**Background**

A state civil-protection agency sends medicine, radios and sensors to places cut off by flood or landslide. It needs a radio-controlled quadcopter, flown through an on-board camera, that its volunteer crews can repair themselves. It buys by open tender, 500 aircraft a year.

**Goals**

- Lift 6 kg. The agency's payload carriers have their own feet and are screwed up with M4 screws to at least four threaded points, 80 mm or more apart.
- Weigh 3.3 kg ready to fly, with the standard pack and no payload.
- Tilt the camera in flight, at least 25 degrees down and 50 degrees up.
- Fly home by itself when the radio signal is lost.
- Let a crew replace a broken arm within an hour, with hand tools and no soldering.

**Constraints**

- With propellers turning, it stays within a 900 mm square, the size of the marked landing mat.
- Supply is 22.2 V. The standard lithium-ion pack holds 12 Ah, gives 120 A, measures 63 x 77 x 119 mm and weighs 1.3 kg. For the heaviest lifts, crews fly two 8 Ah lithium-polymer packs on one plug: 2.2 kg together, 250 A in bursts.
- Parts already in the agency's stores must fit: 13 x 10 inch propellers with a 6 mm bore; motors with four M4 holes on a 25 mm square; circuit boards with M3 holes on a 30.5 mm square; analogue cameras 19 mm wide with M2 side holes; RP-SMA video antennas.
- It flies in dry weather from -10 to +40 °C.
- The price ceiling is 1,400 euros an aircraft, without packs.
- The maker has turning, milling, grinding, moulding, laser cutting, press brakes, welding, powder and filament printing, heat treatment and board assembly. Regular suppliers offer castings, forgings, springs, extrusions, composites, motor parts and radio units.

The designer's answer:

**Six kilograms on four 13-inch discs**

I expect 3.8 kg empty with the standard pack, so 9.8 kg loaded, or 96 N. With the two lithium-polymer packs it is 10.7 kg, or 105 N, which is 26 N a rotor. A 330 mm disc has 0.0855 m2, so ideal power is 26^1.5 / sqrt(2 x 1.225 x 0.0855), about 290 W. At an overall efficiency of one half, the four draw about 105 A. The standard pack's case needs 93 A.

For manoeuvres I allow 62 A a motor. The same sum then gives about 46 N a rotor, 185 N in all, or 1.8 times the heaviest weight. That is the load case for arms, pods and motors.

**Rotor spacing**

The 900 mm square would let the motors stand at ±285 mm. I put them at ±244 mm: the outline is 2 x (244 + 165) = 818 mm, and neighbouring tips clear by 158 mm. Going to the limit would lengthen each arm by 58 mm and raise its root moment by over a fifth. At 244 mm the blades already sweep only over pods and bare arm.

The arms lie at 42.5 degrees instead of 45. Their axes cross the centre line 20 mm before and behind the middle, which leaves room there for the boards.

**An arm that also carries the leads**

A flat carbon arm of 20 x 8 mm has a second moment of 850 mm4 and leaves the leads outside. A 25 x 23 mm carbon tube has 5,400 mm4 with half the section, and hides them. At the root block's face the moment is 46 N x 257 mm = 11.8 N m, or 27 MPa. At the key-screw hole it is about 30 MPa, some 150 MPa with the hole's concentration (about 5 in 0/90 twill), against roughly 500 MPa for such carbon. The tubes are bought cut and drilled.

**Gripping a thin tube without crossing it**

A through-bolt would block the leads. Each root block is therefore a milled 6061 clamp with two rings around a window and a slit down one side. Two M3 screws from below close the slit, and two more tie the block to the bottom plate, so the grip does not depend on the top plate. A dog-point screw at the root and two short screws at the pod stop twist; all three end flush with the tube's bore.

The window also takes a clinched M4 nut in the bottom plate. That gives four payload points, 90 x 96 mm apart. At full thrust a centred load puts 26 N on each, across 39 mm between the block's lower screws: 26 x 39 / 4 over a 20 mm strip less the nut's 5.4 mm hole, 1.9 mm thick, is 29 MPa, against a yield near 460. At about HRB 87 this sheet is too hard for common clinch nuts, so a type for hard sheet must be chosen and tried before release.

**Plates: price against mass**

Bottom plate, top plate and deck could be 2 mm carbon laminate at 3.1 kg/m2. I choose 1.9 mm 7075-T6 at 5.3 kg/m2, laser-cut and anodised. It costs about 100 g in all, but the sheet is far cheaper and needs no dust-controlled routing. The price ceiling decides this against the mass target.

**Speed controllers in the pods**

One four-way controller in the body would put all the heat in a closed box and three motor leads in each tube. I give each motor its own controller in its pod, with a finned sink in a window under the propeller. Only two supply leads and a signal pair then run through the tube.

At 2,000 a year, pods and covers justify moulds, and glass-filled nylon brings ribs, screw seats and vents in one shot. The mould asks for draft, and a tube cannot sit in a tapered hole, so the socket is cored small and bored parallel to 25.1 mm. Aluminium sleeves take the motor screws' preload, because nylon creeps. The pods' strength at 46 N is still to be worked out.

**Motor torque, and holding it together hot**

With a thrust coefficient of about 0.12, 26 N needs 7,400 rpm; 580 W at 80% motor efficiency then makes 0.60 N m. At 46 N it is 9,750 rpm and 1.08 N m. A bought 42 x 18 mm stator wound for 540 rpm/V gives 0.0177 N m/A: 0.7 N m at 40 A, 1.1 N m at 62 A. It turns 12,000 rpm unloaded, which suits direct drive, but 9,750 rpm leaves only 22.2 - 9,750 / 540 = 4.1 V for losses and pack sag. A thrust stand has to show the 46 N; short of it, the winding must change.

Fourteen 1.5 mm magnets sit in a steel can, with a 0.38 mm air gap. An aluminium cap is shrunk on with 0.08 mm. Aluminium outgrows steel, so heat loosens that fit, and the bearings' 0.015 mm fit in the base is gone near 100 °C (0.015 / (15 x 12e-6) = 83 K of rise). Retaining compound backs up both.

The shaft carries thrust and bending but no drive torque. That goes from the cap through four M2.5 screws into an adapter, whose 24 radial teeth bite the propeller's hub. A spacer joins the two inner bearing rings, so pressing in the shaft does not load the balls.

**Camera tilt between narrow cheeks**

The cheeks stand 31 mm apart, too close for a 19 mm camera and a servo in line. The servo lies 25 mm behind, and two module 1 sectors couple them at 1:1. Travel is 30 degrees down and 60 up. The servo's rated 70 N mm faces a spring of about 10 N mm at level that takes up the backlash, and a camera of 9 g. At 500 sets a year these pieces are printed in nylon powder without tooling.

**250 A, and a compass**

The distribution board is meant for 120 A steady and 250 A in bursts, its copper yet to be sized, and has a shunt by which the flight controller holds the pack to its rating. Arm plugs are rated at 80 A against 62 A. The satellite receiver with its compass sits in the tail, 83 mm behind the battery socket. There, 105 A in leads 11 mm apart can still make up to 2e-7 x 105 x 0.011 / 0.083^2 = 34 µT, against the earth's 50, so correction by the measured current has to be proven for the flight home. Camera, servo, radios and antennas are bought.

**Assembly, and changing an arm**

Each arm is built complete on the bench: motor into pod, controller, sink, cover, tube, root block. The bottom plate takes posts, distribution board and battery socket, then the four arms, which plug in. Flight controller, transmitter, nose and tail follow, then top plate, deck, control antennas, side panels, video antenna and propellers.

To change an arm, remove the pack, deck (8 screws), one side panel (4) and top plate (22), then four screws from below. Pull the supply and signal plugs and lift out the arm. That is 38 screws and no soldering.

**Check against the brief**

- Payload 6 kg: to be tested. By calculation the two-pack case has 1.8 times its weight in thrust. The standard pack hovers at 93 of its 120 A, with only about a fifth more thrust in hand, and is empty in under 8 minutes. A gust could then bring it down with its load, so the flight controller is to put it down again just after lift-off if hovering takes more than 22.2 V x 120 A / 1.8^1.5 = 1,100 W, unless the crew has chosen the two packs for that flight. That keeps the same 1.8 in hand and allows about 2.6 kg; 6 kg needs the two packs. The set-down isn't in the model yet; it has to be programmed, and proven in test flights before release.
- Payload points: number and spacing met, four M4 at 90 x 96 mm; the nuts' hold in the hard sheet is to be tested.
- Mass 3.3 kg: missed. I estimate 3.8 kg, 15% over; the aluminium plates are a part of it and the large motors another. Carbon plates would win back only about 0.1 kg, and smaller motors would take thrust from the 6 kg lift, so the agency must answer before release: may it weigh 3.8 kg?
- Camera tilt: met, 30 down and 60 up.
- Flight home: to be tested.
- Arm change within an hour: no soldering, met; time to be tested.
- 900 mm square: met, 818 mm.
- Packs: the standard one fits the deck and straps; strapping the pair is to be tested.
- Stores' parts: met, all five patterns are used.
- -10 to +40 °C: to be tested, above all the controllers, whose small sink I expect to hold about 40 A; they cut back when hot.
- Price 1,400 euros: not costed yet, which is due before release. Laser-cut aluminium plates, moulded pods and untooled nose pieces serve it.

Other weak spots: motors and pods are open to rain. The belly screws clear the ground by about 1.5 mm, and one antenna's lower wire by less, so without a carrier it needs flat ground. The only hard isolation is pulling the battery plug. The agency must say if both will do; otherwise feet and a switch are needed.

design.py (build123d, millimetres) builds the pieces and their assembly, and ends with product, the parts list, where each made piece names the folder of its shop programs. Its other words: bodies: what moves as one, the first standing still; joins: how the copies of a body hold; joints: a tree, each at 0 in the pose drawn; flexible: thin and springy; couples: gears, screws, belts and cables; springs: their two ends; cables: drawn only; order: each copy with the way it comes from, and how far; show: about six seconds of the product at work; in_place: wound, tied or threaded where it sits; carries: the load of its use; yearly: how many are made in a year; spec: the ratings, loads, sizes and flows of such a product; drives: what moves each axis; tools: tool points with their payload; balances: it walks, flies, swims or balances; tolerances: datums, sizes and fits that matter, by piece. Part 1 of 3:

FILE: design.py
"""13-inch tube-arm FPV quadcopter. The nose points to -y; an arm's own x runs outward, from its motor's axis."""

import math

from build123d import *


# Layout
MOTOR_XY = 244
ARM_ANGLE = 42.5
TUBE_D, TUBE_BORE, TUBE_Z = 25, 23, 20
TUBE_IN, TUBE_OUT = -298, -68
PLATE, GAP = 1.9, 30
FLOOR_Z, ROOF_Z = TUBE_Z - GAP / 2, TUBE_Z + GAP / 2
BELLY_Z, TOP_Z = FLOOR_Z - PLATE, ROOF_Z + PLATE
M3_CLEAR, M25_CLEAR, M2_CLEAR = 3.4, 2.9, 2.4
INSERT_D, INSERT_L, SHORT_INSERT_L, PILOT_D = 4, 4, 3, 1.7

# Root block
BLOCK_IN, BLOCK_OUT, BLOCK_W, BLOCK_R = -303, -257, 36, 2.5
BLOCK_BORE, BLOCK_SLIT, BLOCK_LEAD = 25.05, 1, 0.5
BLOCK_SCALLOP, BLOCK_SCALLOP_R, BLOCK_WAY, BLOCK_THREAD, BUSH_FLANGE = 4.5, 16, 22, 9, 1.2
BLOCK_WINDOW_X, BLOCK_WINDOW, BLOCK_WINDOW_R = -279.5, (22, 32), 5
BLOCK_SCREWS = [(x, y) for x in (-299.5, -260.5) for y in (-15, 15)]
CLAMP_SCREWS, TIE_SCREWS = BLOCK_SCREWS[1::2], BLOCK_SCREWS[0::2]
KEY_X, KEY_D, KEY_L, DOG_D = -265, 4, 5, 2.5
PANEL_SCREW_X, PANEL_SCREW_DZ = -293.5, 6.5

# Plates and deck
WAIST, NOSE_W, NOSE_Y, TAIL_W = 35.5, 20, -124.5, 29
BELLY_END = 142
NOSE_SCREW = (15.3, -120)
FRONT_POST, REAR_POST = (27, -77.5), (22, 136)
POST_D = 5
STACK, VTX_Y = 30.5, 114  # 30.5 mm square board pattern
DECK_MID, DECK_L, DECK_W, DECK_LIFT, DECK_STUD = 35, 243, 55, 6, 8
DECK_Z = TOP_Z + DECK_LIFT
DECK_SCREWS = [(sx * x, DECK_MID + sy * y) for x, y in ((14, 117.5), (24.5, 67.5)) for sy in (-1, 1) for sx in (-1, 1)]
DECK_END = DECK_MID + DECK_L / 2
DECK_STAR_Y, DECK_REAR_HOLE = -55, (12.5, 124)
PAD = 3
HATCH, DECK_WINDOW, DECK_WINDOW_YS, WINDOW_R = (38, 88), (32, 42), (-5, 45), 8
PAYLOAD_NUTS, CLINCH_D = [(sx * 45, sy * 48) for sy in (-1, 1) for sx in (-1, 1)], 5.4
SOCKET_Y, SOCKET, SOCKET_PITCH, SOCKET_FLANGE, POLE_X = 88, (24, 12), 33, 3, 5.5
SOCKET_POST, SOCKET_H, SOCKET_DEPTH, SOCKET_CUPS, PLUG_H, MAIN_LEAD = 25, 16, 9, 4, 20, 6.3
SOCKET_Z = FLOOR_Z + SOCKET_POST + SOCKET_FLANGE
SIDE_WALL, PORT_D = 1.6, 14

# Battery
PACK_W, PACK_H, PACK_R = 63, 77, 5
PACK_FRONT, PACK_SEAM, PACK_REAR = -41, -27, 78
PACK_Z = DECK_Z + PLATE + PAD
STRAP_W, STRAP_T, STRAP_YS = 20, 1.5, (-11, 64)
BALANCE_AT, BALANCE_PLUG = (22.5, 25), (19.8, 5.7, 7.5)  # JST XH, seven ways

# Pod
POD_END, POD_W, POD_TOP, STEP_TOP, STEP_XS = -96, 32, 45, 47, (-76, -79)
CUP_R, CUP_BORE, CUP_TOP, CUP_FLOOR = 29.5, 52, 26, 4
CUP_Z, CUP_RISE, GILL_ZS, HUMP_L = 5.5, (-8, -24), (11, 18.5, 25.5), 14
POD_BORE, SLIT_L, ROOM_W, DRAFT, SADDLE_X, SLEEVE_D = 25.1, 14, 22.8, 1, -84, 7
BOSS_X, BOSS_SEAT, LUG_X, LUG_R, LUG_W = -76, 16.5, -90.5, 4.5, 25
COVER_WALL, COVER_FRONT, COVER_PLAY = 1.6, -27.5, 0.2
COVER_SCREWS = [(-40.5, 33), (-88, 40.5)]
SEAM = [(-20, 30.5), (-43, 30.5), (-46, 34), (-76, 34), (-80, 37), (-100, 37)]
CAP_D, CAP_L, CAP_X, CAP_Z = 12.5, 20, -99, 44
SINK_X, FINS, FIN_PITCH, FIN_T, FIN_L = -44.7, 6, 2.7, 1.1, 20
SINK_L = (FINS - 1) * FIN_PITCH + FIN_T

# Speed controller
ESC_Z, ESC_T, ESC_W, ESC_IN, ESC_OUT = 35.5, 1.6, 28, -77, -30.5
PHASE_X, PHASE_PITCH, FEED_X, FEED_Y, SIGNAL_AT = -33.4, 6.8, -57, 9.3, (-64, 7)
FET_XS, FET = (-40.8, -48.6), (6, 5, 1)
FET_SPOTS = [(x, k * PHASE_PITCH) for k in (-1, 0, 1) for x in FET_XS]
CAP_LEAD_X, CAP_LEAD_Y, LOWER_CAP_X = -74.5, 2.5, -59.6
SINK_BASE, SINK_EAR, GAP_PAD, PAD_SQUEEZE = 1.5, 5.6, 1, 0.3
SINK_FOOT = FET[2] + GAP_PAD - PAD_SQUEEZE
SINK_Z = ESC_Z + ESC_T + SINK_FOOT
SINK_SCREWS = [(SINK_X, -12), (SINK_X, 12)]

# Motor: 42 x 18 stator, 12 slots, 14 poles
MOUNT_Z, MOTOR_PATTERN, MOTOR_WASHER = 21, 25, 0.8  # 25 mm square motor pattern, M4
CAN_D, CAN_BORE, CAN_Z, SEAM_Z = 50, 45, 30.5, 47
SPIGOT_D, SPIGOT_L, SHRINK_FIT, CAP_BORE, GLUE = 48.4, 2.5, 0.08, 44.6, 0.04
BOND_L, BOND_LEAD = 0.8, 0.2
CAN_TOP = SEAM_Z + SPIGOT_L
STATOR_D, STATOR_BORE, STATOR_H, STATOR_Z, SLOTS, OVERHANG = 42, 18, 18, 31, 12, 2.3
POLES, MAGNET_T, MAGNET_ARC, POCKET_D, POCKET_ARC = 14, 1.5, 20, 45.8, 20.5
STATOR_TOP = STATOR_Z + STATOR_H
BASE_FLOOR, BASE_RIM_Z, BASE_RIM_BORE, BASE_SHOULDER_D, BASE_BORE = 6, 30, 47, 21, 13.2
SPOKE_W, WINDOW_RS, WINDOW_CORNER, LEAD_NOTCH = 8, (11.5, 23.5), 2.5, (13, 6.5)
BEARING_D, BEARING_W, BEARING_PRESS, BEARING_ZS = 15, 5, 0.015, (24, 44)  # 696 bearings
SPAN_ZS = (BEARING_ZS[0] + BEARING_W, BEARING_ZS[1])
SPACER_D, SPACER_BORE, SPACER_FLANGE_D, SPACER_FLANGE, SPACER_LEAD = 8.2, 6.2, 12.5, 1.5, 0.3
BELL_D, BELL_UNDER, BELL_TOP, BELL_CHAMFER = 52.4, 52, 55.5, 1.9
BELL_FLARE = (49, 52.6)
VENTS, VENT_R, VENT_W, VENT_ARC = 3, 19.3, 3.5, 28
RIM_SLOTS, RIM_SLOT_Z, RIM_SLOT_W, RIM_SLOT_D, RIM_SLOT_AT = 6, 50.1, 1.6, 14, 28.7
SHAFT_D, SHAFT_END, SHAFT_TOP, SHAFT_THREAD = 6, 23.2, 92.5, 81
SEAT_D, SEAT_PRESS, COLLAR_D, COLLAR_H, END_THREAD = 8, 0.03, 11, 2, 8
ADAPTER_D, ADAPTER_FLANGE_D, ADAPTER_FLANGE, ADAPTER_PCD, ADAPTER_BORE = 20, 30, 2.5, 24.6, 6.03
SERRATIONS, CREST, SPRING_WASHER = 24, 0.25, 1.5

# Propeller: 13 x 10 inch, three blades
PROP_D, PROP_PITCH, BLADES, ROOT_SLOPE = 330, 254, 3, 0.85
HUB_D, HUB_Z, HUB_H, HUB_BORE, HUB_DRAFT = 24, 70, 13, 6.1, 1
CHORD_Z, TRAILING_EDGE, TIP_RISE = 6.8, 0.4, 2
# radius, leading edge, trailing edge, camber, thickness
BLADE = [(9, 5.0, -6.4, 0.5, 4.4), (19, 6.4, -8, 0.8, 4.6), (32, 7.8, -9.4, 1.1, 4.5), (50, 9.3, -11, 1.3, 4), (72, 11, -12.6, 1.3, 3.2), (95, 11.4, -11.8, 1.1, 2.4),
         (115, 10.7, -9.6, 0.9, 1.9), (135, 9, -7.6, 0.7, 1.5), (149, 7.4, -6.2, 0.5, 1.2), (158, 5.6, -5.2, 0.3, 1), (163, 3, -4.4, 0, 0.8), (PROP_D / 2, 0.4, -3.6, 0, 0.6)]

# Nose
TILT_Y, TILT_DOWN, TILT_UP = -127, 30, 60
MODULE, TEETH, BACKLASH, GEAR_X = 1, 25, 0.2, (4.5, 9.5)
SERVO_Y = TILT_Y + MODULE * TEETH
CHEEK_IN, CHEEK_OUT, CHEEK_END = 15.5, 19.5, -89
CAMERA_W, CAMERA_FRONT, CAMERA_BACK, CAMERA_SCREW_Y = 19, -9, 5, -5.8  # 19 mm micro camera, M2 side holes
CRADLE_WALL, TRUNNION_D = 1.6, 5.6
PIVOT_D, PIVOT_L, PIVOT_SEAT, PIVOT_PLAY, PIVOT_PRESS = 3, 8, 3, 0.1, 0.08
COIL_WIRE, COIL_D, COIL_TURNS, COIL_PITCH, COIL_X, COIL_LEGS, COIL_PRELOAD = 0.5, 7.1, 5.5, 0.55, -14.9, (13.5, 7.5), 110
COIL_TIPS = [(COIL_X, COIL_LEGS[0], COIL_D / 2), (COIL_X + COIL_TURNS * COIL_PITCH, COIL_LEGS[1], -COIL_D / 2)]
SERVO_LUG_X, SERVO_LUG_T, SERVO_HOLES, GEAR_TOP = -3, 1.6, (-8.3, 19.3), 17
SPLINE_D, SPLINE_TEETH, SPLINE_TOP = 4.9, 25, 8.5  # the 25-tooth spline of micro servos
HORN_X, HORN_HUB, HORN_ARM, HORN_W, HORN_T, HORN_TURN = (5.5, 9.5), 7.5, 6.5, 4, 2, 180 - 180 / TEETH
TIE_Y, TIE_DZ = -92.5, 9

# Tail
TOWER_TOP, TOWER_ANGLE, TOWER_WALL = (0, 186, 75), 60, 2.5
SHELF_Z, SHELF_TOP, SHELF_END = 5, 13, 190
GPS_Y, GPS, GPS_Z = 171, 18, 7
CLIP, DIPOLE_D = 6, 5
UPRIGHT_AT, UPRIGHT_TIES = (20.5, 165), (15, 34)
RX_Y = 83

# Board stack
STACK_LIFT, PDB_T, STACK_POST, GROMMET, FC_T, FC_W = 3, 2.5, 8, 2, 1.6, 41
PDB_Z = FLOOR_Z + STACK_LIFT
FC_Z = PDB_Z + PDB_T + STACK_POST + GROMMET
PORT_Z = FC_Z + FC_T + 1.65  # the axis of the USB-C socket
PDB_EDGE_X, ARM_PLUG_AT, THROTTLE_AT = -304.5, (-309, 1.5), (-316.5, 4.5)
ARM_PLUG, ARM_SOCKET_H, ARM_PLUG_H, ARM_POLE_Y, ARM_PIN_HOLE = (8, 16), 8, 7, 3.6, 3.2
MAIN_PAD, HARNESS_Y, SOCKET_X = (4.6, 31), -36, 5

# Front right, rear right, rear left, front left
ARM_SIGNS = [(-1, -1), (-1, 1), (1, 1), (1, -1)]
ARM_OUTSIDES = [-sx * sy for sx, sy in ARM_SIGNS]  # the side of each arm that faces away from the keel line
ARM_NAMES = ["front right", "rear right", "rear left", "front left"]
BLADE_ANGLES, BELL_ANGLES = [51, 13, 33, 83], [22, 115, 25, 20]
ARM_TURNS = [math.degrees(math.atan2(sy * math.sin(math.radians(ARM_ANGLE)), sx * math.cos(math.radians(ARM_ANGLE)))) for sx, sy in ARM_SIGNS]
MOTORS = [Pos(sx * MOTOR_XY, sy * MOTOR_XY) for sx, sy in ARM_SIGNS]
ARMS = [motor * Rot(0, 0, turn) for motor, turn in zip(MOTORS, ARM_TURNS)]
BELLS = [motor * Rot(0, 0, turn) for motor, turn in zip(MOTORS, BELL_ANGLES)]
PROPS = [motor * Pos(0, 0, HUB_Z) * Rot(0, 0, turn) for motor, turn in zip(MOTORS, BLADE_ANGLES)]
TOWER = Plane(origin=TOWER_TOP, x_dir=(1, 0, 0), z_dir=(0, math.cos(math.radians(TOWER_ANGLE)), math.sin(math.radians(TOWER_ANGLE))))
UP = (Align.CENTER, Align.CENTER, Align.MIN)
DOWN = (Align.CENTER, Align.CENTER, Align.MAX)


def polar(r, degrees):
    return r * math.cos(math.radians(degrees)), r * math.sin(math.radians(degrees))


def on_arm(x, y, k=2):
    """Where an arm's point lies in plan; the rear left arm if none is named."""
    p = (ARMS[k] * Pos(x, y)).position
    return p.X, p.Y


def square(pitch, y=0):
    return [(sx * pitch / 2, y + sy * pitch / 2) for sy in (-1, 1) for sx in (-1, 1)]


def pair(x, y):
    return [(-x, y), (x, y)]


def outline(corners):
    """A face through corners (x, y) or (x, y, radius)."""
    runs = []
    for k, corner in enumerate(corners):
        before, here, after = (Vector(*corners[i % len(corners)][:2]) for i in (k - 1, k, k + 1))
        if len(corner) == 2:
            runs.append([here])
            continue
        a, b = (before - here).normalized(), (after - here).normalized()
        half = math.acos(a.dot(b)) / 2
        reach = corner[2] / math.tan(half)
        runs.append([here + a * reach, here + (a + b).normalized() * corner[2] * (1 / math.sin(half) - 1), here + b * reach])
    edges = []
    for run, following in zip(runs, runs[1:] + runs[:1]):
        if len(run) == 3:
            edges.append(Edge.make_three_point_arc(*run))
        if (following[0] - run[-1]).length > 1e-6:
            edges.append(Edge.make_line(run[-1], following[0]))
    face = Face(Wire(edges))
    return face if face.normal_at().Z > 0 else -face


def both_sides(half):
    """Corners at +x, and their mirror images."""
    return half + [(-x, *rest) for x, *rest in reversed(half)]


def both_flanks(half):
    """Corners at +y, and their mirror images."""
    return half + [(x, -y, *rest) for x, y, *rest in reversed(half)]


def flank(y):
    """A sketch plane with x along and z up, at this y; it extrudes toward -y."""
    return Plane.XZ.offset(-y)


def turned(profile):
    """The half section (radius, z) of a turned piece."""
    return Plane.XZ * outline(profile)


# Frame

CLAMP_HOLES, TIE_HOLES, KEY_HOLES = ([on_arm(x, y, k) for k in range(4) for x, y in spots] for spots in (CLAMP_SCREWS, TIE_SCREWS, [(KEY_X, 0)]))
BLOCK_HOLES = CLAMP_HOLES + TIE_HOLES
POSTS = pair(*FRONT_POST) + pair(*REAR_POST)
BODY_SCREWS = BLOCK_HOLES + POSTS + pair(*NOSE_SCREW)
SOCKET_SCREWS = pair(SOCKET_PITCH / 2, SOCKET_Y)


def side_at(x, half_width):
    """The y at which an arm's side, so far from its axis, crosses this x."""
    x0, y0 = on_arm(BLOCK_OUT, -half_width)
    return y0 - (x0 - x) * math.tan(math.radians(ARM_ANGLE))


def plate_outline(nose, tail):
    half = BLOCK_W / 2 + 0.5
    lobe = [(WAIST, side_at(WAIST, half), 22), (*on_arm(BLOCK_OUT + 0.5, -half), 3), (*on_arm(BLOCK_OUT + 0.5, half), 3)]
    front = [(x, -y, r) for x, y, r in reversed(lobe)]
    return outline(both_sides(nose + [(NOSE_W, NOSE_Y, 4), (NOSE_W, -81.5, 9)] + front + lobe + tail))


def make_top_plate():
    with BuildPart() as plate:
        with BuildSketch():
            add(plate_outline([(7, -115.5, 2), (8.5, NOSE_Y, 2)], [(TAIL_W, 84, 4), (TAIL_W, 143, 6), (17, DECK_END, 3)]))
            with Locations(BODY_SCREWS + DECK_SCREWS):
                Circle(M3_CLEAR / 2, mode=Mode.SUBTRACT)
            with Locations(KEY_HOLES):
                Circle(KEY_D / 2 + 0.25, mode=Mode.SUBTRACT)
            RectangleRounded(*HATCH, WINDOW_R, mode=Mode.SUBTRACT)  # the boards' plugs are reached with only the deck off
            with Locations(pair(10, -110)):
                Circle(1, mode=Mode.SUBTRACT)
            with Locations((0, SOCKET_Y)):  # battery socket
                RectangleRounded(SOCKET[0] + 1, SOCKET[1] + 1, 3, mode=Mode.SUBTRACT)
            with Locations((0, VTX_Y + 2)):  # air for the transmitter's fan
                with GridLocations(9, 0, 3, 1):
                    SlotOverall(26, 5, rotation=90, mode=Mode.SUBTRACT)
        extrude(amount=PLATE)
    return plate.part


def make_bottom_plate():
    with BuildPart() as plate:
        with BuildSketch():
            add(plate_outline([], [(TAIL_W - 2, 84, 4), (TAIL_W - 2, BELLY_END, 5)]))
            with Locations(BODY_SCREWS + SOCKET_SCREWS + square(STACK) + square(STACK, VTX_Y)):
                Circle(M3_CLEAR / 2, mode=Mode.SUBTRACT)
            with Locations(PAYLOAD_NUTS):  # an M4 point in each root block's window; its screw may stand 6 mm in
                Circle(CLINCH_D / 2, mode=Mode.SUBTRACT)
        extrude(amount=PLATE)
    return plate.part


def deck_openings():
    with BuildSketch() as openings:
        with Locations((0, DECK_STAR_Y)):
            with PolarLocations(17, 2, start_angle=135):
                Circle(3.2)
            with PolarLocations(17.5, 2, start_angle=45):
                SlotOverall(14, 3)
        with Locations(pair(*DECK_REAR_HOLE)):
            SlotOverall(6, 3.4, rotation=45)
        with Locations([(0, y) for y in DECK_WINDOW_YS]):  # under the pack
            RectangleRounded(*DECK_WINDOW, WINDOW_R)
    return openings.sketch


def make_deck():
    end = [(DECK_W / 2, 58, 10), (DECK_W / 2 + 1.5, 70, 4), (23, 80, 6), (24, 108.5, 6), (16.5, DECK_L / 2, 3)]
    half = [(x, DECK_MID - y, r) for x, y, r in reversed(end)] + [(x, DECK_MID + y, r) for x, y, r in end]
    with BuildPart() as deck:
        with BuildSketch():
            add(outline(both_sides(half)))
            add(deck_openings(), mode=Mode.SUBTRACT)
            with Locations(DECK_SCREWS):
                Circle(M3_CLEAR / 2, mode=Mode.SUBTRACT)
            with Locations((0, SOCKET_Y)):
                RectangleRounded(SOCKET[0] + 1.5, SOCKET[1] + 1.5, 3, mode=Mode.SUBTRACT)
        extrude(amount=PLATE)
    return deck.part


def make_battery_pad():
    end = [(26, 60, 2), (20.5, 63, 2), (20.5, 72, 2), (22.5, 80, 4), (22.5, 107, 4), (17, 113.5, 2)]
    half = [(x, DECK_MID - y, r) for x, y, r in reversed(end)] + [(x, DECK_MID + y, r) for x, y, r in end]
    with BuildPart() as pad:
        with BuildSketch():
            add(outline(both_sides(half)))
            add(deck_openings(), mode=Mode.SUBTRACT)
            with Locations((0, SOCKET_Y)):
                RectangleRounded(SOCKET[0] + 3, SOCKET[1] + 3, 4, mode=Mode.SUBTRACT)
        extrude(amount=PAD)
    return pad.part


def block_outline():
    with BuildSketch() as plan:
        with Locations(((BLOCK_IN + BLOCK_OUT) / 2, 0)):
            RectangleRounded(BLOCK_OUT - BLOCK_IN, BLOCK_W, BLOCK_R)
        with Locations((BLOCK_IN + BLOCK_SCALLOP - BLOCK_SCALLOP_R, 0)):
            Circle(BLOCK_SCALLOP_R, mode=Mode.SUBTRACT)
        with Locations((BLOCK_WINDOW_X, 0)):
            RectangleRounded(*BLOCK_WINDOW, BLOCK_WINDOW_R, mode=Mode.SUBTRACT)
    return plan.sketch


def make_root_block():
    """Two clamp rings in one piece. Screws from below draw the slit shut, so the arms stay clamped with the lid off. z = 0 is the tube's axis."""
    with BuildPart() as block:
        extrude(block_outline(), amount=GAP / 2, both=True)
        with Locations(Plane.YZ.offset(BLOCK_OUT)):
            CounterSinkHole(BLOCK_BORE / 2, BLOCK_BORE / 2 + BLOCK_LEAD, BLOCK_OUT - TUBE_IN + BUSH_FLANGE, 90)
            Hole(BLOCK_WAY / 2)
        with Locations(TIE_SCREWS):
            Cylinder(1.25, GAP, mode=Mode.SUBTRACT)
            with Locations([(0, 0, s * (GAP - BLOCK_THREAD) / 2) for s in (-1, 1)]):
                Cylinder(1.5, BLOCK_THREAD, mode=Mode.SUBTRACT)
        with Locations(CLAMP_SCREWS):
            Cylinder(1.5, GAP, mode=Mode.SUBTRACT)
            Cylinder(M3_CLEAR / 2, GAP, align=DOWN, mode=Mode.SUBTRACT)
        with Locations((KEY_X, 0)):
            Cylinder(KEY_D / 2, GAP, align=UP, mode=Mode.SUBTRACT)
        with Locations([(PANEL_SCREW_X, 0, s * PANEL_SCREW_DZ) for s in (-1, 1)]):
            Cylinder(1.25, BLOCK_W, rotation=(90, 0, 0), mode=Mode.SUBTRACT)
        with Locations((BLOCK_IN, 0, 0)):
            Box(BLOCK_OUT - BLOCK_IN, BLOCK_W, BLOCK_SLIT, align=(Align.MIN, Align.MIN, Align.CENTER), mode=Mode.SUBTRACT)
    return block.part


def make_arm_tube():
    """Three screws clock it; their tips end flush with its bore, which stays clear for the leads."""
    with BuildPart() as tube:
        with BuildSketch(Plane.YZ.offset(TUBE_IN)):
            Circle(TUBE_D / 2)
            Circle(TUBE_BORE / 2, mode=Mode.SUBTRACT)
        extrude(amount=TUBE_OUT - TUBE_IN)
        with Locations((KEY_X, 0)):
            Cylinder(DOG_D / 2, TUBE_D, align=UP, mode=Mode.SUBTRACT)
        with Locations((BOSS_X, 0)):
            Cylinder(1.55, TUBE_D + 2, rotation=(90, 0, 0), mode=Mode.SUBTRACT)
    return tube.part


def make_key_screw():
    dog, shoulder = DOG_D / 2 - 0.03, (TUBE_D - TUBE_BORE) / 2
    with BuildPart() as screw:
        revolve(turned([(0, 0), (dog, 0), (dog, shoulder), (KEY_D / 2 - 0.3, shoulder), (KEY_D / 2, shoulder + 0.3), (KEY_D / 2, KEY_L - 0.3), (KEY_D / 2 - 0.3, KEY_L), (0, KEY_L)]), Axis.Z)
        with BuildSketch(Plane.XY.offset(KEY_L)):
            RegularPolygon(1, 6, major_radius=False)
        extrude(amount=-1.5, mode=Mode.SUBTRACT)
    return screw.part


def make_tube_bush():
    # Keeps the leads off the tube's cut edge
    r = TUBE_BORE / 2 - 0.2
    with BuildPart() as bush:
        revolve(turned([(r - 1, -BUSH_FLANGE, 0.8), (TUBE_D / 2 - 0.3, -BUSH_FLANGE), (TUBE_D / 2 - 0.3, 0), (r, 0), (r, 5.6), (r - 0.4, 6), (r - 1, 6)]), Axis.Z)
    return bush.part


def make_side_panel():
    """Closes the bay between two root blocks; the port lets a USB plug reach the flight controller."""
    inner, outer, x = BLOCK_W / 2, BLOCK_W / 2 + SIDE_WALL, WAIST - 0.5
    tab = PANEL_SCREW_X + 4.5
    half = [(x, side_at(x, outer), 8), on_arm(tab, -outer), on_arm(tab, -inner), (x - SIDE_WALL, side_at(x - SIDE_WALL, inner))]
    with BuildPart() as panel:
        with BuildSketch(Plane.XY.offset(FLOOR_Z + 0.2)):
            add(outline(half + [(px, -py, *r) for px, py, *r in reversed(half)]))
        extrude(amount=GAP - 0.4)
        with Locations(Plane.YZ.offset(x)):
            with Locations((0, PORT_Z)):
                Hole(PORT_D / 2, SIDE_WALL + 1)
        with Locations(PANEL_SEATS[:4]):
            Hole(M25_CLEAR / 2, SIDE_WALL + 1)
    return panel.part


PANEL_SEATS = [ARMS[k] * Pos(PANEL_SCREW_X, side * (BLOCK_W / 2 + SIDE_WALL), TUBE_Z + s * PANEL_SCREW_DZ) * Rot(-90 * side, 0, 0)
               for k, side in ((2, -1), (3, 1), (0, -1), (1, 1)) for s in (-1, 1)]


def make_port_plug():
    r = PORT_D / 2
    with BuildPart() as plug:
        revolve(turned([(0, 4), (r - 2, 4, 0.8), (r - 2, 2.2), (r + 1.5, 2.2, 1.2), (r + 1.5, 0), (r, 0), (r, -SIDE_WALL), (r + 0.6, -SIDE_WALL), (r - 0.5, -4), (r - 2, -4), (r - 2, 1), (0, 1)]), Axis.Z)
    return plug.part


# Pod

def lean(height):
    """What the mould's draft comes to over this height."""
    return height * math.tan(math.radians(DRAFT))


def across(x, half):
    """A section through the pod at x, from its corners (y, z) on one side."""
    return Plane.YZ.offset(x) * outline(both_sides(half))


def pod_section(x, keel, keel_w, chine):
    return across(x, [(keel_w, keel), (POD_W / 2 - 1, chine), (POD_W / 2 - 1, 27), (POD_W / 2, 29), (POD_W / 2, 40)])


def cup_outline(z):
    r = CUP_R - lean(z - CUP_Z)
    return Plane.XY.offset(z) * outline(both_flanks([(r + 1, 11.5), (14.5, r, 22), (-13, r, 24), (-29, r - 12, 12), (-41, r - 15.3)]))


def nose_hollow(z, wall):
    r = CUP_R - lean(z - CUP_Z) - wall
    return Plane.XY.offset(z) * outline(both_flanks([(r + 1, 10.5), (13.5, r, 19), (2, r)]))


def gill(y, z, grow):
    return flank(y) * outline([(-15 + grow, z - 0.6 - grow), (-43, z - 0.6 - grow), (-43, z + 2.8 + grow), (-23, z + 2.8 + grow), (-15 + grow, z + 0.6 + grow)])


def pod_moulding():
    """The pod as it leaves the mould, its tube socket cored small."""
    seam_z, upstand, wall_top = SEAM[0][1], POD_W / 2 - COVER_WALL - COVER_PLAY, STEP_TOP - COVER_WALL - COVER_PLAY
    with BuildPart() as cup:
        loft([cup_outline(CUP_Z), cup_outline(seam_z)], ruled=True)
        extrude(flank(0) * outline([(40, CUP_TOP), (CUP_RISE[0], CUP_TOP, 12), (CUP_RISE[1], seam_z + 1), (40, seam_z + 1)]), amount=40, both=True, mode=Mode.SUBTRACT)
        revolve(Rot(0, 0, -100) * turned([(CUP_R - 1.7, CUP_TOP + 0.2), (CUP_R + 4, CUP_TOP - 3.5), (CUP_R + 4, CUP_TOP + 0.2)]), Axis.Z, 200, mode=Mode.SUBTRACT)
        with BuildPart(mode=Mode.SUBTRACT):
            for side in (-1, 1):
                for z in GILL_ZS:
                    loft([gill(side * 13, z, 0), gill(side * 30, z, 0.6)])
            Cylinder(CUP_R - 1.5, 40, align=UP, mode=Mode.SUBTRACT)
    with BuildPart() as room:  # for the leads and the controller's underside
        loft([across(x, [(w, floor), (ROOM_W / 2, floor + 5.5), (ROOM_W / 2 + lean(44 - floor - 5.5), 44)]) for x, w, floor in ((TUBE_OUT, 6, 7), (-27, 8, 3.2))])
        extrude(flank(0) * outline([(TUBE_OUT + 2, 0), (-29.4, 0), (-29.4 + lean(45), 45), (TUBE_OUT + 2 - lean(45), 45)]), amount=20, both=True, mode=Mode.INTERSECT)
        with BuildPart():
            with BuildSketch(Plane.XY.offset(29)):
                with Locations((POD_END + 2.3, 0)):
                    Rectangle(TUBE_OUT + 3 - POD_END, ROOM_W, align=(Align.MIN, Align.CENTER))
            extrude(amount=STEP_TOP - 29, taper=-DRAFT)
            with Locations((POD_END, 0, TUBE_Z)):
                Cylinder(POD_W / 2 - 1, 80, rotation=(0, 90, 0), mode=Mode.SUBTRACT)
        with BuildSketch():  # ribs for the screws of cover and sink
            with Locations([(x, side * 14.1) for x in (SINK_X, *(x for x, _ in COVER_SCREWS)) for side in (-1, 1)]):
                Rectangle(5.8, 10)
        extrude(amount=STEP_TOP + 1, taper=DRAFT, mode=Mode.SUBTRACT)
        with BuildSketch(Plane.XY.offset(29)):  # saddle for the capacitor
            with Locations((SADDLE_X, 0)):
                Rectangle(2.2, POD_W)
        extrude(amount=CAP_Z - 2 - 29, taper=DRAFT, mode=Mode.SUBTRACT)
        with BuildSketch(Plane.XY.offset(MOUNT_Z)):
            with Locations((-27, 0)):
                Rectangle(10, 19)
        extrude(amount=20, taper=-DRAFT)
    with BuildPart() as upstand_walls:
        extrude(across(POD_END, [(upstand + lean(4), seam_z - 4), (upstand - lean(wall_top - seam_z), wall_top)]), amount=70, dir=(1, 0, 0))
        extrude(flank(0) * outline([(POD_END, 20), (ESC_OUT + 1, 20), (ESC_OUT + 0.4, ESC_Z), (ESC_IN - 0.3, ESC_Z), (STEP_XS[1] - 1.5, wall_top), (POD_END, wall_top)]), amount=20, both=True, mode=Mode.INTERSECT)
    with BuildPart() as pod:
        # Box and keel, up to the cover's seam
        loft([pod_section(POD_END, 5.2, 7, 11.5), pod_section(-78, 5.2, 7, 11.5), pod_section(SEAM[0][0], 0, 11, 7)], ruled=True)
        extrude(flank(0) * outline(SEAM + [(SEAM[-1][0], 60), (SEAM[0][0], 60)]), amount=20, both=True, mode=Mode.SUBTRACT)
        add([cup.part, upstand_walls.part])
        # Pinch lug, and bosses for the tube's screws
        extrude(flank(0) * outline([(POD_END, 12), (POD_END, 0, LUG_R), (LUG_X + LUG_R, 0, LUG_R - 0.5), (LUG_X + LUG_R + 2, 12)]), amount=LUG_W / 2, both=True)
        with Locations((BOSS_X, 0, TUBE_Z)):
            Cylinder(5, 2 * BOSS_SEAT + 1, rotation=(90, 0, 0))
            Cylinder(1.6, 2 * BOSS_SEAT, rotation=(90, 0, 0), mode=Mode.SUBTRACT)
        # Grooves, seats for inserts and pilot holes in both sides
        for side in (-1, 1):
            groove = outline([(-46, 29.6), (-78.5, 29.6), (-82.5, 33), (POD_END, 33), (POD_END, 35), (-81.5, 35), (-77.5, 31.6), (-46, 31.6)])
            extrude(flank(side * (POD_W / 2 + 0.2)) * groove, amount=1, both=True, mode=Mode.SUBTRACT)
            with Locations([(-56, side * (POD_W / 2 - 1), z) for z in (14.5, 20.5)]):
                Box(27, 0.8, 1.2, mode=Mode.SUBTRACT)
            with Locations(Plane((BOSS_X, side * BOSS_SEAT, TUBE_Z), z_dir=(0, side, 0))):
                Cylinder(3.6, 2, align=UP, mode=Mode.SUBTRACT)
                Cylinder(INSERT_D / 2, SHORT_INSERT_L, align=DOWN, mode=Mode.SUBTRACT)
            with Locations([(x, side * (upstand - 2), z) for x, z in COVER_SCREWS]):
                Cylinder(PILOT_D / 2, 7, rotation=(90, 0, 0), mode=Mode.SUBTRACT)
        # Tube socket with its stop, slit and relief
        add(room.part, mode=Mode.SUBTRACT)
        add([socket_core(), pinch_slit()], mode=Mode.SUBTRACT)
        extrude(flank(0) * Pos(POD_END + SLIT_L, 0) * outline(both_sides([(0.8, 0), (0.55, 12)])), amount=10.5, both=True, mode=Mode.SUBTRACT)
        with Locations((LUG_X, 0, LUG_R)):
            Cylinder(M3_CLEAR / 2, LUG_W, rotation=(90, 0, 0), mode=Mode.SUBTRACT)
        with Locations((LUG_X, -LUG_W / 2, LUG_R)):
            Cylinder(INSERT_D / 2, 2 * INSERT_L, rotation=(90, 0, 0), mode=Mode.SUBTRACT)
        seat = CAP_D / 2 + 0.1
        extrude(across(POD_END, [(seat, CAP_Z - seat, seat), (seat, STEP_TOP)]), amount=SADDLE_X + 2 - POD_END, dir=(1, 0, 0), mode=Mode.SUBTRACT)
        with Locations([(x, y, ESC_Z) for x, y in SINK_SCREWS]):
            Hole(PILOT_D / 2, 5.5)
        # Motor seat, and the hollow under it
        revolve(turned([(0, MOUNT_Z), (CUP_BORE / 2, MOUNT_Z), (CUP_BORE / 2 + lean(20), MOUNT_Z + 20), (0, MOUNT_Z + 20)]), Axis.Z, mode=Mode.SUBTRACT)
        revolve(turned([(0, -1), (CUP_R - 3, -1), (CUP_R - 3 - lean(MOUNT_Z - CUP_FLOOR), MOUNT_Z - CUP_FLOOR, 2), (0, MOUNT_Z - CUP_FLOOR)]), Axis.Z, mode=Mode.SUBTRACT)
        loft([nose_hollow(CUP_Z - 1, 2.7), nose_hollow(MOUNT_Z - CUP_FLOOR, 2.7)], ruled=True, mode=Mode.SUBTRACT)
        loft([nose_hollow(MOUNT_Z, 3.1), nose_hollow(CUP_TOP + 1, 2.8)], ruled=True, mode=Mode.SUBTRACT)
        with BuildSketch(Plane.XY.offset(MOUNT_Z - CUP_FLOOR)):
            Circle(6)
            with PolarLocations(16, 3, start_angle=-90, angular_range=270):  # cooling air
                Circle(4.5)
        extrude(amount=CUP_FLOOR, taper=-DRAFT, mode=Mode.SUBTRACT)
        with Locations([(x, y, MOUNT_Z) for x, y in square(MOTOR_PATTERN)]):  # metal sleeves carry the motor screws' preload
            Hole(SLEEVE_D / 2, CUP_FLOOR)
    return pod.part


def pinch_slit():
    with BuildPart() as slit:
        extrude(across(POD_END, [(0.75, -1), (0.55, 10)]), amount=SLIT_L, dir=(1, 0, 0))
    return slit.part


def socket_core():
    small, stop = POD_BORE / 2 - 0.45, TUBE_BORE / 2 - 0.25
    with BuildPart() as core:
        section = outline([(POD_END, 0), (POD_END, small + 0.25), (TUBE_OUT, small), (TUBE_OUT, stop), (TUBE_OUT + 2, stop), (TUBE_OUT + 2, 0)])
        revolve(Pos(0, 0, TUBE_Z) * section, Axis((0, 0, TUBE_Z), (1, 0, 0)))
    return core.part


def make_pod():
    moulding = pod_moulding()
    with BuildPart() as pod:
        add(moulding)
        with Locations(Plane((POD_END, 0, TUBE_Z), z_dir=(-1, 0, 0))):
            CounterSinkHole(POD_BORE / 2, POD_BORE / 2 + BLOCK_LEAD, TUBE_OUT - POD_END, 90)
    return pod.part


def cover_hollow(rear=POD_END - 1):
    roof, rim, inner = POD_TOP - COVER_WALL, SEAM[0][1], POD_W / 2 - COVER_WALL
    high, (foot, top) = STEP_TOP - COVER_WALL, (x - 0.5 for x in STEP_XS)
    with BuildPart() as hollow:
        extrude(across(rear, [(inner + lean(1), rim - 1), (inner - lean(high - rim), high)]), amount=COVER_FRONT - rear, dir=(1, 0, 0))
        side_view = outline([(COVER_FRONT - COVER_WALL, rim - 1), (rear, rim - 1), (rear, high), (top, high), (foot, roof), (COVER_FRONT - 4.8, roof), (COVER_FRONT - lean(8) - COVER_WALL, POD_TOP - 6.5)])
        extrude(flank(0) * side_view, amount=POD_W, both=True, mode=Mode.INTERSECT)
    return hollow.part


def cover_tunnel(rear=POD_END - 1):
    r = CAP_D / 2 + 0.25
    with BuildPart() as tunnel:
        extrude(across(rear, [(r, CAP_Z - 2), (r, CAP_Z + r, r)]), amount=STEP_XS[1] - rear, dir=(1, 0, 0))
    return tunnel.part


def hump_side(low, rear):
    """Seen from the side, the hump's front leans back."""
    front = POD_END + HUMP_L
    return flank(0) * outline([(rear, low), (front + 0.2 * (STEP_TOP - low), low), (front - 0.2 * 8, STEP_TOP + 8), (rear + lean(STEP_TOP + 8 - low), STEP_TOP + 8)])


def make_pod_cover():
    with BuildPart() as hump:
        with Locations((POD_END, 0, CAP_Z)):
            Cylinder(CAP_D / 2 + 0.25 + COVER_WALL, 2 * HUMP_L, rotation=(0, 90, 0))
        extrude(hump_side(STEP_TOP, POD_END + 0.5), amount=10, both=True, mode=Mode.INTERSECT)
    with BuildPart() as cover:
        extrude(flank(0) * outline([(COVER_FRONT, SEAM[0][1]), *SEAM[1:-1], (POD_END, SEAM[-1][1]), (POD_END + lean(10), STEP_TOP), (STEP_XS[1], STEP_TOP), (STEP_XS[0], POD_TOP),
                                    (COVER_FRONT - 4, POD_TOP), (COVER_FRONT - lean(8), POD_TOP - 6)]), amount=POD_W / 2, both=True)
        chamfer([e for e in cover.edges() if e.center().Z >= POD_TOP - 0.01 and abs(e.center().Y) > 1], 0.8)
        add(hump.part)
        add([cover_hollow(), cover_tunnel()], mode=Mode.SUBTRACT)
        # Window for the fins, chevrons and side vents
        with BuildSketch(Plane.XY.offset(POD_TOP)):
            with Locations((SINK_X, 0)):
                Rectangle(SINK_L + 0.8, FIN_L + 1.6)
            with Locations([(-55 - 4 * k, 0) for k in range(3)]):
                add(outline([(0, 0), (-3.6, 4.8), (-5.2, 4.8), (-1.7, 0), (-5.2, -4.8), (-3.6, -4.8)]))
        extrude(amount=-COVER_WALL, mode=Mode.SUBTRACT)
        extrude(flank(0) * cover_holes(), amount=POD_W, both=True, mode=Mode.SUBTRACT)
    return cover.part


def cover_holes():
    with BuildSketch() as holes:
        with Locations((SINK_X, 42.2)):
            with GridLocations(2.5, 0, 7, 1):
                Circle(0.65)
        with Locations(COVER_SCREWS):
            Circle(M2_CLEAR / 2)
    return holes.sketch


def make_esc_board():
    with BuildPart() as board:
        with BuildSketch():
            with Locations(((ESC_IN + ESC_OUT) / 2, 0)):
                RectangleRounded(ESC_OUT - ESC_IN, ESC_W, 1.5)
            with Locations([(x, math.copysign(ESC_W / 2, y)) for x, y in SINK_SCREWS]):
                SlotCenterToCenter(ESC_W - 2 * SINK_SCREWS[1][1], M2_CLEAR, rotation=90, mode=Mode.SUBTRACT)
        extrude(amount=ESC_T)
    return board.part


def make_transistor():
    with BuildPart() as fet:
        Box(*FET, align=UP)
    return fet.part


def make_gap_pad():
    """Lies between the sink's feet, and insulates it from the transistors."""
    with BuildPart() as pad:
        with BuildSketch():
            with Locations((SINK_X, 0)):
                RectangleRounded(SINK_L, FIN_L - 0.6, 0.5)
        extrude(amount=GAP_PAD)
    return pad.part


def sink_outline():
    ear = [(SINK_L / 2, FIN_L / 2), (SINK_EAR / 2, FIN_L / 2, 1.7), (SINK_EAR / 2, ESC_W / 2, 1.5)]
    return Pos(SINK_X, 0) * outline(both_flanks(both_sides(ear)))


def make_heat_sink():
    """Screwed down through the board, clear of the motor leads' joints; its two feet set the pad's squeeze."""
    with BuildPart() as sink:
        extrude(Plane.XY.offset(-SINK_FOOT) * sink_outline(), amount=SINK_FOOT + SINK_BASE)
        with Locations((SINK_X, 0)):
            Box(SINK_L, FIN_L, SINK_FOOT, align=DOWN, mode=Mode.SUBTRACT)
            with GridLocations(FIN_PITCH, 0, FINS, 1):
                Box(FIN_T, FIN_L, POD_TOP - SINK_Z, align=UP)
        with Locations([(x, y, SINK_BASE) for x, y in SINK_SCREWS]):
            Hole(M2_CLEAR / 2)
    return sink.part


def make_lower_capacitor():
    # Hangs under the board, between the two feeds
    with BuildPart() as cap:
        Cylinder(CAP_D / 2, CAP_L, align=DOWN)
        fillet(cap.edges().filter_by(GeomType.CIRCLE), 0.8)
    return cap.part


def make_capacitor():
    with BuildPart() as cap:
        with Locations((CAP_X, 0, CAP_Z)):
            Cylinder(CAP_D / 2, CAP_L, rotation=(0, 90, 0), align=UP)
        fillet(cap.edges().filter_by(GeomType.CIRCLE), 0.8)
        for side in (-1, 1):
            with BuildSketch(flank(side * CAP_LEAD_Y)):
                x, z, land = CAP_X + CAP_L, CAP_Z - 2, ESC_Z + ESC_T
                add(outline([(x - 1, z), (x + 2, z), (CAP_LEAD_X - 0.9, land + 0.7), (CAP_LEAD_X + 1, land + 0.7), (CAP_LEAD_X + 1, land), (CAP_LEAD_X - 1.4, land), (x + 1.5, z - 0.7), (x - 1, z - 0.7)]))
            extrude(amount=0.35, both=True)
    return cap.part


# Motor

def base_profile():
    seat, bore, tube, floor = (BEARING_D - BEARING_PRESS) / 2, BASE_BORE / 2, STATOR_BORE / 2 - GLUE / 2, MOUNT_Z + BASE_FLOOR
    low, high = SPAN_ZS
    return [(seat + 0.4, MOUNT_Z), (CAN_D / 2, MOUNT_Z), (CAN_D / 2, BASE_RIM_Z), (BASE_RIM_BORE / 2, BASE_RIM_Z), (BASE_RIM_BORE / 2, floor), (BASE_SHOULDER_D / 2, floor),
            (BASE_SHOULDER_D / 2, STATOR_Z), (tube, STATOR_Z), (tube, STATOR_TOP - 0.4), (tube - 0.4, STATOR_TOP), (seat + 0.3, STATOR_TOP), (seat, STATOR_TOP - 0.3),
            (seat, high), (bore, high), (bore, low), (seat, low), (seat, MOUNT_Z + 0.4)]


def base_windows():
    with BuildSketch() as windows:
        Circle(WINDOW_RS[1])
        Circle(WINDOW_RS[0], mode=Mode.SUBTRACT)
        for turn in (45, 135):
            Rectangle(CAN_D, SPOKE_W, rotation=turn, mode=Mode.SUBTRACT)
        fillet([v for v in windows.vertices() if min(abs(v.X), abs(v.Y)) > 0.1], WINDOW_CORNER)
    return windows.sketch


def make_motor_base():
    with BuildPart() as base:
        revolve(turned(base_profile()), Axis.Z)
        extrude(Plane.XY.offset(MOUNT_Z) * base_windows(), amount=BASE_FLOOR, mode=Mode.SUBTRACT)
        with Locations([(x, y, MOUNT_Z) for x, y in square(MOTOR_PATTERN)]):
            Cylinder(2, BASE_FLOOR, align=UP, mode=Mode.SUBTRACT)
        with Locations((-CAN_D / 2, 0, MOUNT_Z)):  # way out for the three leads
            Box(10, *LEAD_NOTCH, align=UP, mode=Mode.SUBTRACT)
    return base.part


def spacer_profile():
    (low, high), bore, r, rim = SPAN_ZS, SPACER_BORE / 2, SPACER_D / 2, SPACER_FLANGE_D / 2
    shoulder = (low + high - SPACER_FLANGE) / 2
    half = [(bore, low + SPACER_LEAD), (bore + SPACER_LEAD, low), (r, low), (r, shoulder), (rim - SPACER_LEAD, shoulder), (rim, shoulder + SPACER_LEAD)]
    return half + [(x, low + high - z) for x, z in reversed(half)]


def make_bearing_spacer():
    """Backs the upper inner ring on the lower one, so that no ball carries the shaft's pressing force; its flange centres it in the base until the shaft comes."""
    # Bears on the inner rings of the two 696 bearings only
    with BuildPart() as spacer:
        revolve(turned(spacer_profile()), Axis.Z)
    return spacer.part


def stator_section():
    with BuildSketch() as lamination:
        Circle(STATOR_D / 2)
        Circle(STATOR_D / 2 - 1.4, mode=Mode.SUBTRACT)
        with PolarLocations(STATOR_D / 2, SLOTS, start_angle=180 / SLOTS):
            Rectangle(5, 2.2, mode=Mode.SUBTRACT)
        with PolarLocations(15.5, SLOTS):
            Rectangle(9.6, 3.2)
        Circle(11.3)
        Circle(STATOR_BORE / 2, mode=Mode.SUBTRACT)
    return lamination.sketch


def make_stator():
    with BuildPart() as stator:
        extrude(Plane.XY.offset(STATOR_Z) * stator_section(), amount=STATOR_H)
    return stator.part


def make_winding():
    """Twelve coils, and the ring of their connections underneath."""
    with BuildPart() as coil:
        loft([Plane.YZ.offset(r) * Pos(0, STATOR_Z + STATOR_H / 2) * outline([(x * half, y * (STATOR_H / 2 + OVERHANG), 2.4) for x, y in ((-1, -1), (1, -1), (1, 1), (-1, 1))])
              for r, half in ((11.6, 2.8), (18.9, 4.6))])
        with Locations((15.5, 0, STATOR_Z)):
            Box(12, 3.2, STATOR_H, align=UP, mode=Mode.SUBTRACT)
    with BuildPart() as winding:
        with PolarLocations(0, SLOTS):
            add(coil.part)
        revolve(turned([(r, STATOR_Z - OVERHANG + dz) for r, dz in ((12.5, -0.4), (15, -0.4), (15, 1), (12.5, 1))]), Axis.Z)
    return winding.part


def can_profile():
    return [(CAN_BORE / 2, CAN_Z), (CAN_D / 2, CAN_Z), (CAN_D / 2, SEAM_Z), (SPIGOT_D / 2, SEAM_Z), (SPIGOT_D / 2, CAN_TOP - 0.3), (SPIGOT_D / 2 - 0.3, CAN_TOP), (CAN_BORE / 2, CAN_TOP)]


def make_rotor_can():
    with BuildPart() as can:
        revolve(turned(can_profile()), Axis.Z)
        with PolarLocations(0, POLES, start_angle=(MAGNET_ARC - POCKET_ARC) / 2):  # a pocket spaces each magnet
            with Locations((0, 0, CAN_Z)):
                Cylinder(POCKET_D / 2, CAN_TOP - CAN_Z, POCKET_ARC, align=(Align.NONE, Align.NONE, Align.MIN), mode=Mode.SUBTRACT)
    return can.part


def make_magnet():
    """Slides up its pocket, as far as the cap's shoulder."""
    r = POCKET_D / 2 - GLUE / 2
    with BuildPart() as magnet:
        revolve(turned([(r - MAGNET_T, CAN_Z), (r, CAN_Z), (r, CAN_TOP), (r - MAGNET_T, CAN_TOP)]), Axis.Z, MAGNET_ARC)
    return magnet.part


def cap_profile():
    # The can's seat is shrunk on above, and its mouth is a land with room for retaining compound
    recess, land = (SPIGOT_D - SHRINK_FIT) / 2, (SPIGOT_D + GLUE) / 2
    return [(SEAT_D / 2, BELL_UNDER), (CAP_BORE / 2, BELL_UNDER), (CAP_BORE / 2, CAN_TOP), (recess, CAN_TOP), (recess, SEAM_Z + BOND_L + BOND_LEAD), (land, SEAM_Z + BOND_L), (land, SEAM_Z),
            (CAN_D / 2, SEAM_Z), (CAN_D / 2, BELL_FLARE[0]),
            (BELL_D / 2, BELL_FLARE[1]), (BELL_D / 2, BELL_TOP - BELL_CHAMFER), (BELL_D / 2 - BELL_CHAMFER, BELL_TOP), (SEAT_D / 2 + 0.4, BELL_TOP), (SEAT_D / 2, BELL_TOP - 0.4)]

def cap_vents():
    with BuildSketch() as vents:
        with PolarLocations(0, VENTS):
            SlotArc(Edge.make_circle(VENT_R, start_angle=-VENT_ARC / 2, end_angle=VENT_ARC / 2), VENT_W)
    return vents.sketch


ADAPTER_SCREWS = [polar(ADAPTER_PCD / 2, 45 + 90 * k) for k in range(4)]


def make_rotor_cap():
    with BuildPart() as cap:
        revolve(turned(cap_profile()), Axis.Z)
        extrude(Plane.XY.offset(BELL_UNDER) * cap_vents(), amount=BELL_TOP - BELL_UNDER, dir=(0, 0, 1), mode=Mode.SUBTRACT)
        with Locations((0, 0, RIM_SLOT_Z)):
            with PolarLocations(RIM_SLOT_AT, RIM_SLOTS):
                Cylinder(RIM_SLOT_D / 2, RIM_SLOT_W, align=UP, mode=Mode.SUBTRACT)
        with Locations([(x, y, BELL_TOP) for x, y in ADAPTER_SCREWS]):
            Hole(1.25)
    return cap.part


def make_shaft():
    r, seat = SHAFT_D / 2, (SEAT_D + SEAT_PRESS) / 2
    with BuildPart() as shaft:
        revolve(turned([(0, SHAFT_END), (r - 0.3, SHAFT_END), (r, SHAFT_END + 0.3), (r, STATOR_TOP), (seat - 0.3, STATOR_TOP), (seat, STATOR_TOP + 0.3), (seat, BELL_TOP), (COLLAR_D / 2, BELL_TOP),
                        (COLLAR_D / 2, BELL_TOP + COLLAR_H), (r, BELL_TOP + COLLAR_H), (r, SHAFT_TOP - 0.6), (r - 0.6, SHAFT_TOP), (0, SHAFT_TOP)]), Axis.Z)
        with Locations((0, 0, SHAFT_END)):
            Cylinder(1.5, END_THREAD, align=UP, mode=Mode.SUBTRACT)
            Cylinder(1.25, END_THREAD + 2, align=UP, mode=Mode.SUBTRACT)
    return shaft.part


def adapter_profile():
    recess, flange = COLLAR_D / 2 + 0.05, BELL_TOP + ADAPTER_FLANGE
    return [(recess + 0.3, BELL_TOP), (ADAPTER_FLANGE_D / 2, BELL_TOP), (ADAPTER_FLANGE_D / 2, flange - 0.3), (ADAPTER_FLANGE_D / 2 - 0.3, flange), (ADAPTER_D / 2, flange),
            (ADAPTER_D / 2, HUB_Z - 0.5), (ADAPTER_D / 2 - 0.5, HUB_Z), (ADAPTER_BORE / 2, HUB_Z), (ADAPTER_BORE / 2, BELL_TOP + COLLAR_H), (recess, BELL_TOP + COLLAR_H), (recess, BELL_TOP + 0.3)]


def serration_depth(r):
    """The 90 degree grooves deepen outward, and leave crests of even width."""
    return r * math.tan(math.pi / SERRATIONS) - CREST / 2


def make_prop_adapter():
    with BuildPart() as groove:
        loft([Plane.YZ.offset(r) * outline([(0, HUB_Z - serration_depth(r)), *pair(serration_depth(r) + 0.1, HUB_Z + 0.1)]) for r in (ADAPTER_BORE / 2 - 0.5, ADAPTER_D / 2 + 0.5)])
    with BuildPart() as adapter:
        revolve(turned(adapter_profile()), Axis.Z)
        with PolarLocations(0, SERRATIONS):  # the crests bite into the propeller's hub
            add(groove.part, mode=Mode.SUBTRACT)
        with Locations([(x, y, BELL_TOP) for x, y in ADAPTER_SCREWS]):
            Cylinder(1.35, ADAPTER_FLANGE, align=UP, mode=Mode.SUBTRACT)
    return adapter.part


def mean_line(r, lead, trail, camber, u):
    """A point of the camber line, from u = 0 at the nose to 1; the chord lies on the propeller's helix, eased toward the root."""
    y = lead + (trail - lead) * u
    return Vector(r, y, CHORD_Z + TIP_RISE * (2 * r / PROP_D) ** 2 + y / (ROOT_SLOPE**-4 + (2 * math.pi * r / PROP_PITCH) ** 4) ** 0.25 + 4 * camber * u * (1 - u))


def blade_section(r, lead, trail, camber, thick):
    """A cambered aerofoil with a round nose, across x at r."""
    stations = [(0.02, 0.39), (0.1, 0.78), (0.3, 1), (0.55, 0.82), (0.8, 0.43), (1, 0)]  # share of the chord, share of the thickness
    back, face = ([mean_line(r, lead, trail, camber, u) + Vector(0, 0, way * (f * thick + (1 - f) * u * TRAILING_EDGE) / 2) for u, f in stations] for way in (1, -1))
    along = [math.sqrt(u) for u, _ in stations]
    skin = Edge.make_spline([*back[::-1], mean_line(r, lead, trail, camber, 0), *face], parameters=[*(1 - t for t in along[::-1]), 1, *(1 + t for t in along)])
    return Face(Wire([skin, Edge.make_line(face[-1], back[-1])]))


def make_propeller_ccw():
    with BuildPart() as blade:
        loft([blade_section(*row) for row in BLADE])
    with BuildPart() as prop:
        Cone(HUB_D / 2, HUB_D / 2 - HUB_H * math.tan(math.radians(HUB_DRAFT)), HUB_H, align=UP)
        with PolarLocations(0, BLADES):
            add(blade.part)
        Cylinder(HUB_BORE / 2, HUB_H, align=UP, mode=Mode.SUBTRACT)
        with BuildSketch(Plane.XY.offset(HUB_H)):
            with PolarLocations(8, BLADES, start_angle=60):
                SlotOverall(7, 4.4, rotation=90)
        extrude(amount=2.5 - HUB_H, taper=HUB_DRAFT, mode=Mode.SUBTRACT)
        with BuildSketch():  # cores out the blade roots
            with PolarLocations(6.8, BLADES):
                SlotOverall(6, 3.2, rotation=90)
        extrude(amount=HUB_H - 2.5, taper=HUB_DRAFT, mode=Mode.SUBTRACT)
    return prop.part


def make_propeller_cw():
    with BuildPart() as prop:
        add(mirror(make_propeller_ccw(), Plane.XZ, mode=Mode.PRIVATE))
    return prop.part


# Nose: pieces have their origin on the camera's or the servo's axis

def sector(count, toward):
    """Involute teeth, centred on a direction, on a fan from the axis."""
    pitch_r, pressure = MODULE * TEETH / 2, math.radians(20)
    base_r, root_r, tip_r = pitch_r * math.cos(pressure), pitch_r - 1.25 * MODULE, pitch_r + MODULE

    def half_tooth(r):
        roll = math.acos(min(base_r / r, 1))
        return math.degrees((math.pi * MODULE - BACKLASH) / 4 / pitch_r + math.tan(pressure) - pressure - math.tan(roll) + roll)

    edges, last = [], Vector(0, 0)
    for k in range(count):
        mid = toward + (k - (count - 1) / 2) * 360 / TEETH
        rise, fall = ([Vector(*polar(r, mid + s * half_tooth(r))) for r in (root_r, base_r, pitch_r, tip_r)] for s in (-1, 1))
        edges += [Edge.make_line(last, rise[0]), Edge.make_line(*rise[:2]), Edge.make_three_point_arc(*rise[1:]), Edge.make_line(rise[3], fall[3]),
                  Edge.make_three_point_arc(*fall[:0:-1]), Edge.make_line(fall[1], fall[0])]
        last = fall[0]
    return Face(Wire(edges + [Edge.make_line(last, (0, 0))]))


def spring_lug(x, tip):
    """A pin from the face at x, outside the spring's leg that ends at tip."""
    way = math.copysign(1, tip[0] - x)
    with BuildPart() as lug:
        with Locations(Plane((x, tip[1] - 1.2, tip[2] + math.copysign(1 + COIL_WIRE / 2, tip[2])), z_dir=(way, 0, 0))):
            Cylinder(1, 1.8, align=UP)
    return lug.part


def make_tilt_spring():
    """10 N mm keep the teeth on one flank, so that the camera doesn't rattle."""
    with BuildPart() as spring:
        with BuildSketch(Plane.YZ.offset(COIL_X - COIL_WIRE / 2)):
            Circle((COIL_D + COIL_WIRE) / 2)
            Circle((COIL_D - COIL_WIRE) / 2, mode=Mode.SUBTRACT)
        extrude(amount=COIL_TURNS * COIL_PITCH + COIL_WIRE)
        for x, y, z in COIL_TIPS:
            with Locations(Plane((x, y, z), z_dir=(0, -1, 0))):
                Cylinder(COIL_WIRE / 2, y - 0.3, align=UP)
    return spring.part


def cheek_blank():
    """The left cheek's plate, with its spoked window, screw bosses and the seat of its pivot pin."""
    r, end = GAP / 2, CHEEK_END - TILT_Y
    with BuildPart() as cheek:
        with BuildSketch(Plane.YZ.offset(CHEEK_IN)):
            add(outline(both_flanks([(-r, r, r), (end, r), (end, 9), (end + 9, 4.5, 2)])))
        extrude(amount=CHEEK_OUT - CHEEK_IN)
        with Locations([(CHEEK_IN + 0.1, NOSE_SCREW[1] - TILT_Y, s * (r - 3.2)) for s in (-1, 1)]):
            Box(7.8, 8, 6.4)
        with BuildSketch(Plane.YZ.offset(CHEEK_OUT)):
            with PolarLocations(0, 10):
                add(outline([(2.2, 0, 0.45), (10.8, -2.3, 1.5), (10.8, 2.3, 1.5)]))
        extrude(amount=-9, mode=Mode.SUBTRACT)
        # The pin is trapped between the seat's shoulder and the camera
        with Locations(Plane((CHEEK_IN + PIVOT_SEAT, 0, 0), z_dir=(-1, 0, 0))):
            CounterSinkHole(0.75, (PIVOT_D - PIVOT_PRESS) / 2, counter_sink_angle=118)
        with Locations([(NOSE_SCREW[0], NOSE_SCREW[1] - TILT_Y, s * r) for s in (-1, 1)]):
            Cylinder(INSERT_D / 2, 2 * INSERT_L, mode=Mode.SUBTRACT)
            Cylinder(1.6, 2 * INSERT_L + 2, mode=Mode.SUBTRACT)
    return cheek.part


def make_left_cheek():
    blank, servo = cheek_blank(), SERVO_Y - TILT_Y
    with BuildPart() as cheek:
        add(blank)
        with BuildSketch(Plane.YZ.offset(CHEEK_IN)):
            with Locations((servo, 0)):
                Circle(3.75)
                SlotArc(Edge.make_circle(8.5, start_angle=135, end_angle=225), 1.8)
                SlotArc(Edge.make_circle(6.5, start_angle=-45, end_angle=45), 1.6)
            with Locations([(TIE_Y - TILT_Y, s * TIE_DZ) for s in (-1, 1)]):
                Circle(M2_CLEAR / 2)
        extrude(amount=CHEEK_OUT - CHEEK_IN, dir=(1, 0, 0), mode=Mode.SUBTRACT)
    return cheek.part


def make_right_cheek():
    blank, servo = cheek_blank(), SERVO_Y - TILT_Y
    with BuildPart() as cheek:
        add([mirror(blank, Plane.YZ, mode=Mode.PRIVATE), spring_lug(-CHEEK_IN, COIL_TIPS[0])])
        # Servo posts and two ties to the left cheek
        with BuildSketch(Plane.YZ.offset(-CHEEK_IN)):
            with Locations([(servo + y + math.copysign(0.3, y), 0) for y in SERVO_HOLES]):
                Rectangle(4.8, 7)
        extrude(amount=CHEEK_IN + SERVO_LUG_X)
        with Locations([(SERVO_LUG_X, servo + y, 0) for y in SERVO_HOLES]):
            Cylinder(PILOT_D / 2, 14, rotation=(0, 90, 0), mode=Mode.SUBTRACT)
        with Locations([(0, TIE_Y - TILT_Y, s * TIE_DZ) for s in (-1, 1)]):
            Cylinder(2.6, 2 * CHEEK_IN, rotation=(0, 90, 0))
            with Locations((CHEEK_IN, 0, 0)):
                Cylinder(PILOT_D / 2, 15, rotation=(0, 90, 0), mode=Mode.SUBTRACT)
    return cheek.part


def make_camera_cradle():
    inner, root_r = CAMERA_W / 2 + 0.1, MODULE * (TEETH / 2 - 1.25)
    outer = inner + CRADLE_WALL
    with BuildPart() as cradle:
        with BuildSketch(Plane.YZ):
            add(outline(both_flanks([(CAMERA_FRONT, 4, 2), (CAMERA_BACK, 9.9), (12, 9.9)])))
            Circle(root_r - 0.1, mode=Mode.INTERSECT)
        extrude(amount=outer, both=True)
        extrude(Plane.YZ.offset(GEAR_X[0]) * sector(9, 0), amount=GEAR_X[1] - GEAR_X[0], dir=(1, 0, 0))
        Cylinder(TRUNNION_D / 2, 2 * CHEEK_IN - 0.6, rotation=(0, 90, 0))
        add(spring_lug(-outer, COIL_TIPS[1]))
        with Locations((0, CAMERA_BACK, 0)):
            Box(2 * inner, 30, 30, align=(Align.CENTER, Align.MAX, Align.CENTER), mode=Mode.SUBTRACT)
        Cylinder((PIVOT_D + PIVOT_PLAY) / 2, 2 * CHEEK_IN, rotation=(0, 90, 0), mode=Mode.SUBTRACT)
        with Locations((0, CAMERA_SCREW_Y, 0)):
            Cylinder(M2_CLEAR / 2, 2 * outer, rotation=(0, 90, 0), mode=Mode.SUBTRACT)
    return cradle.part
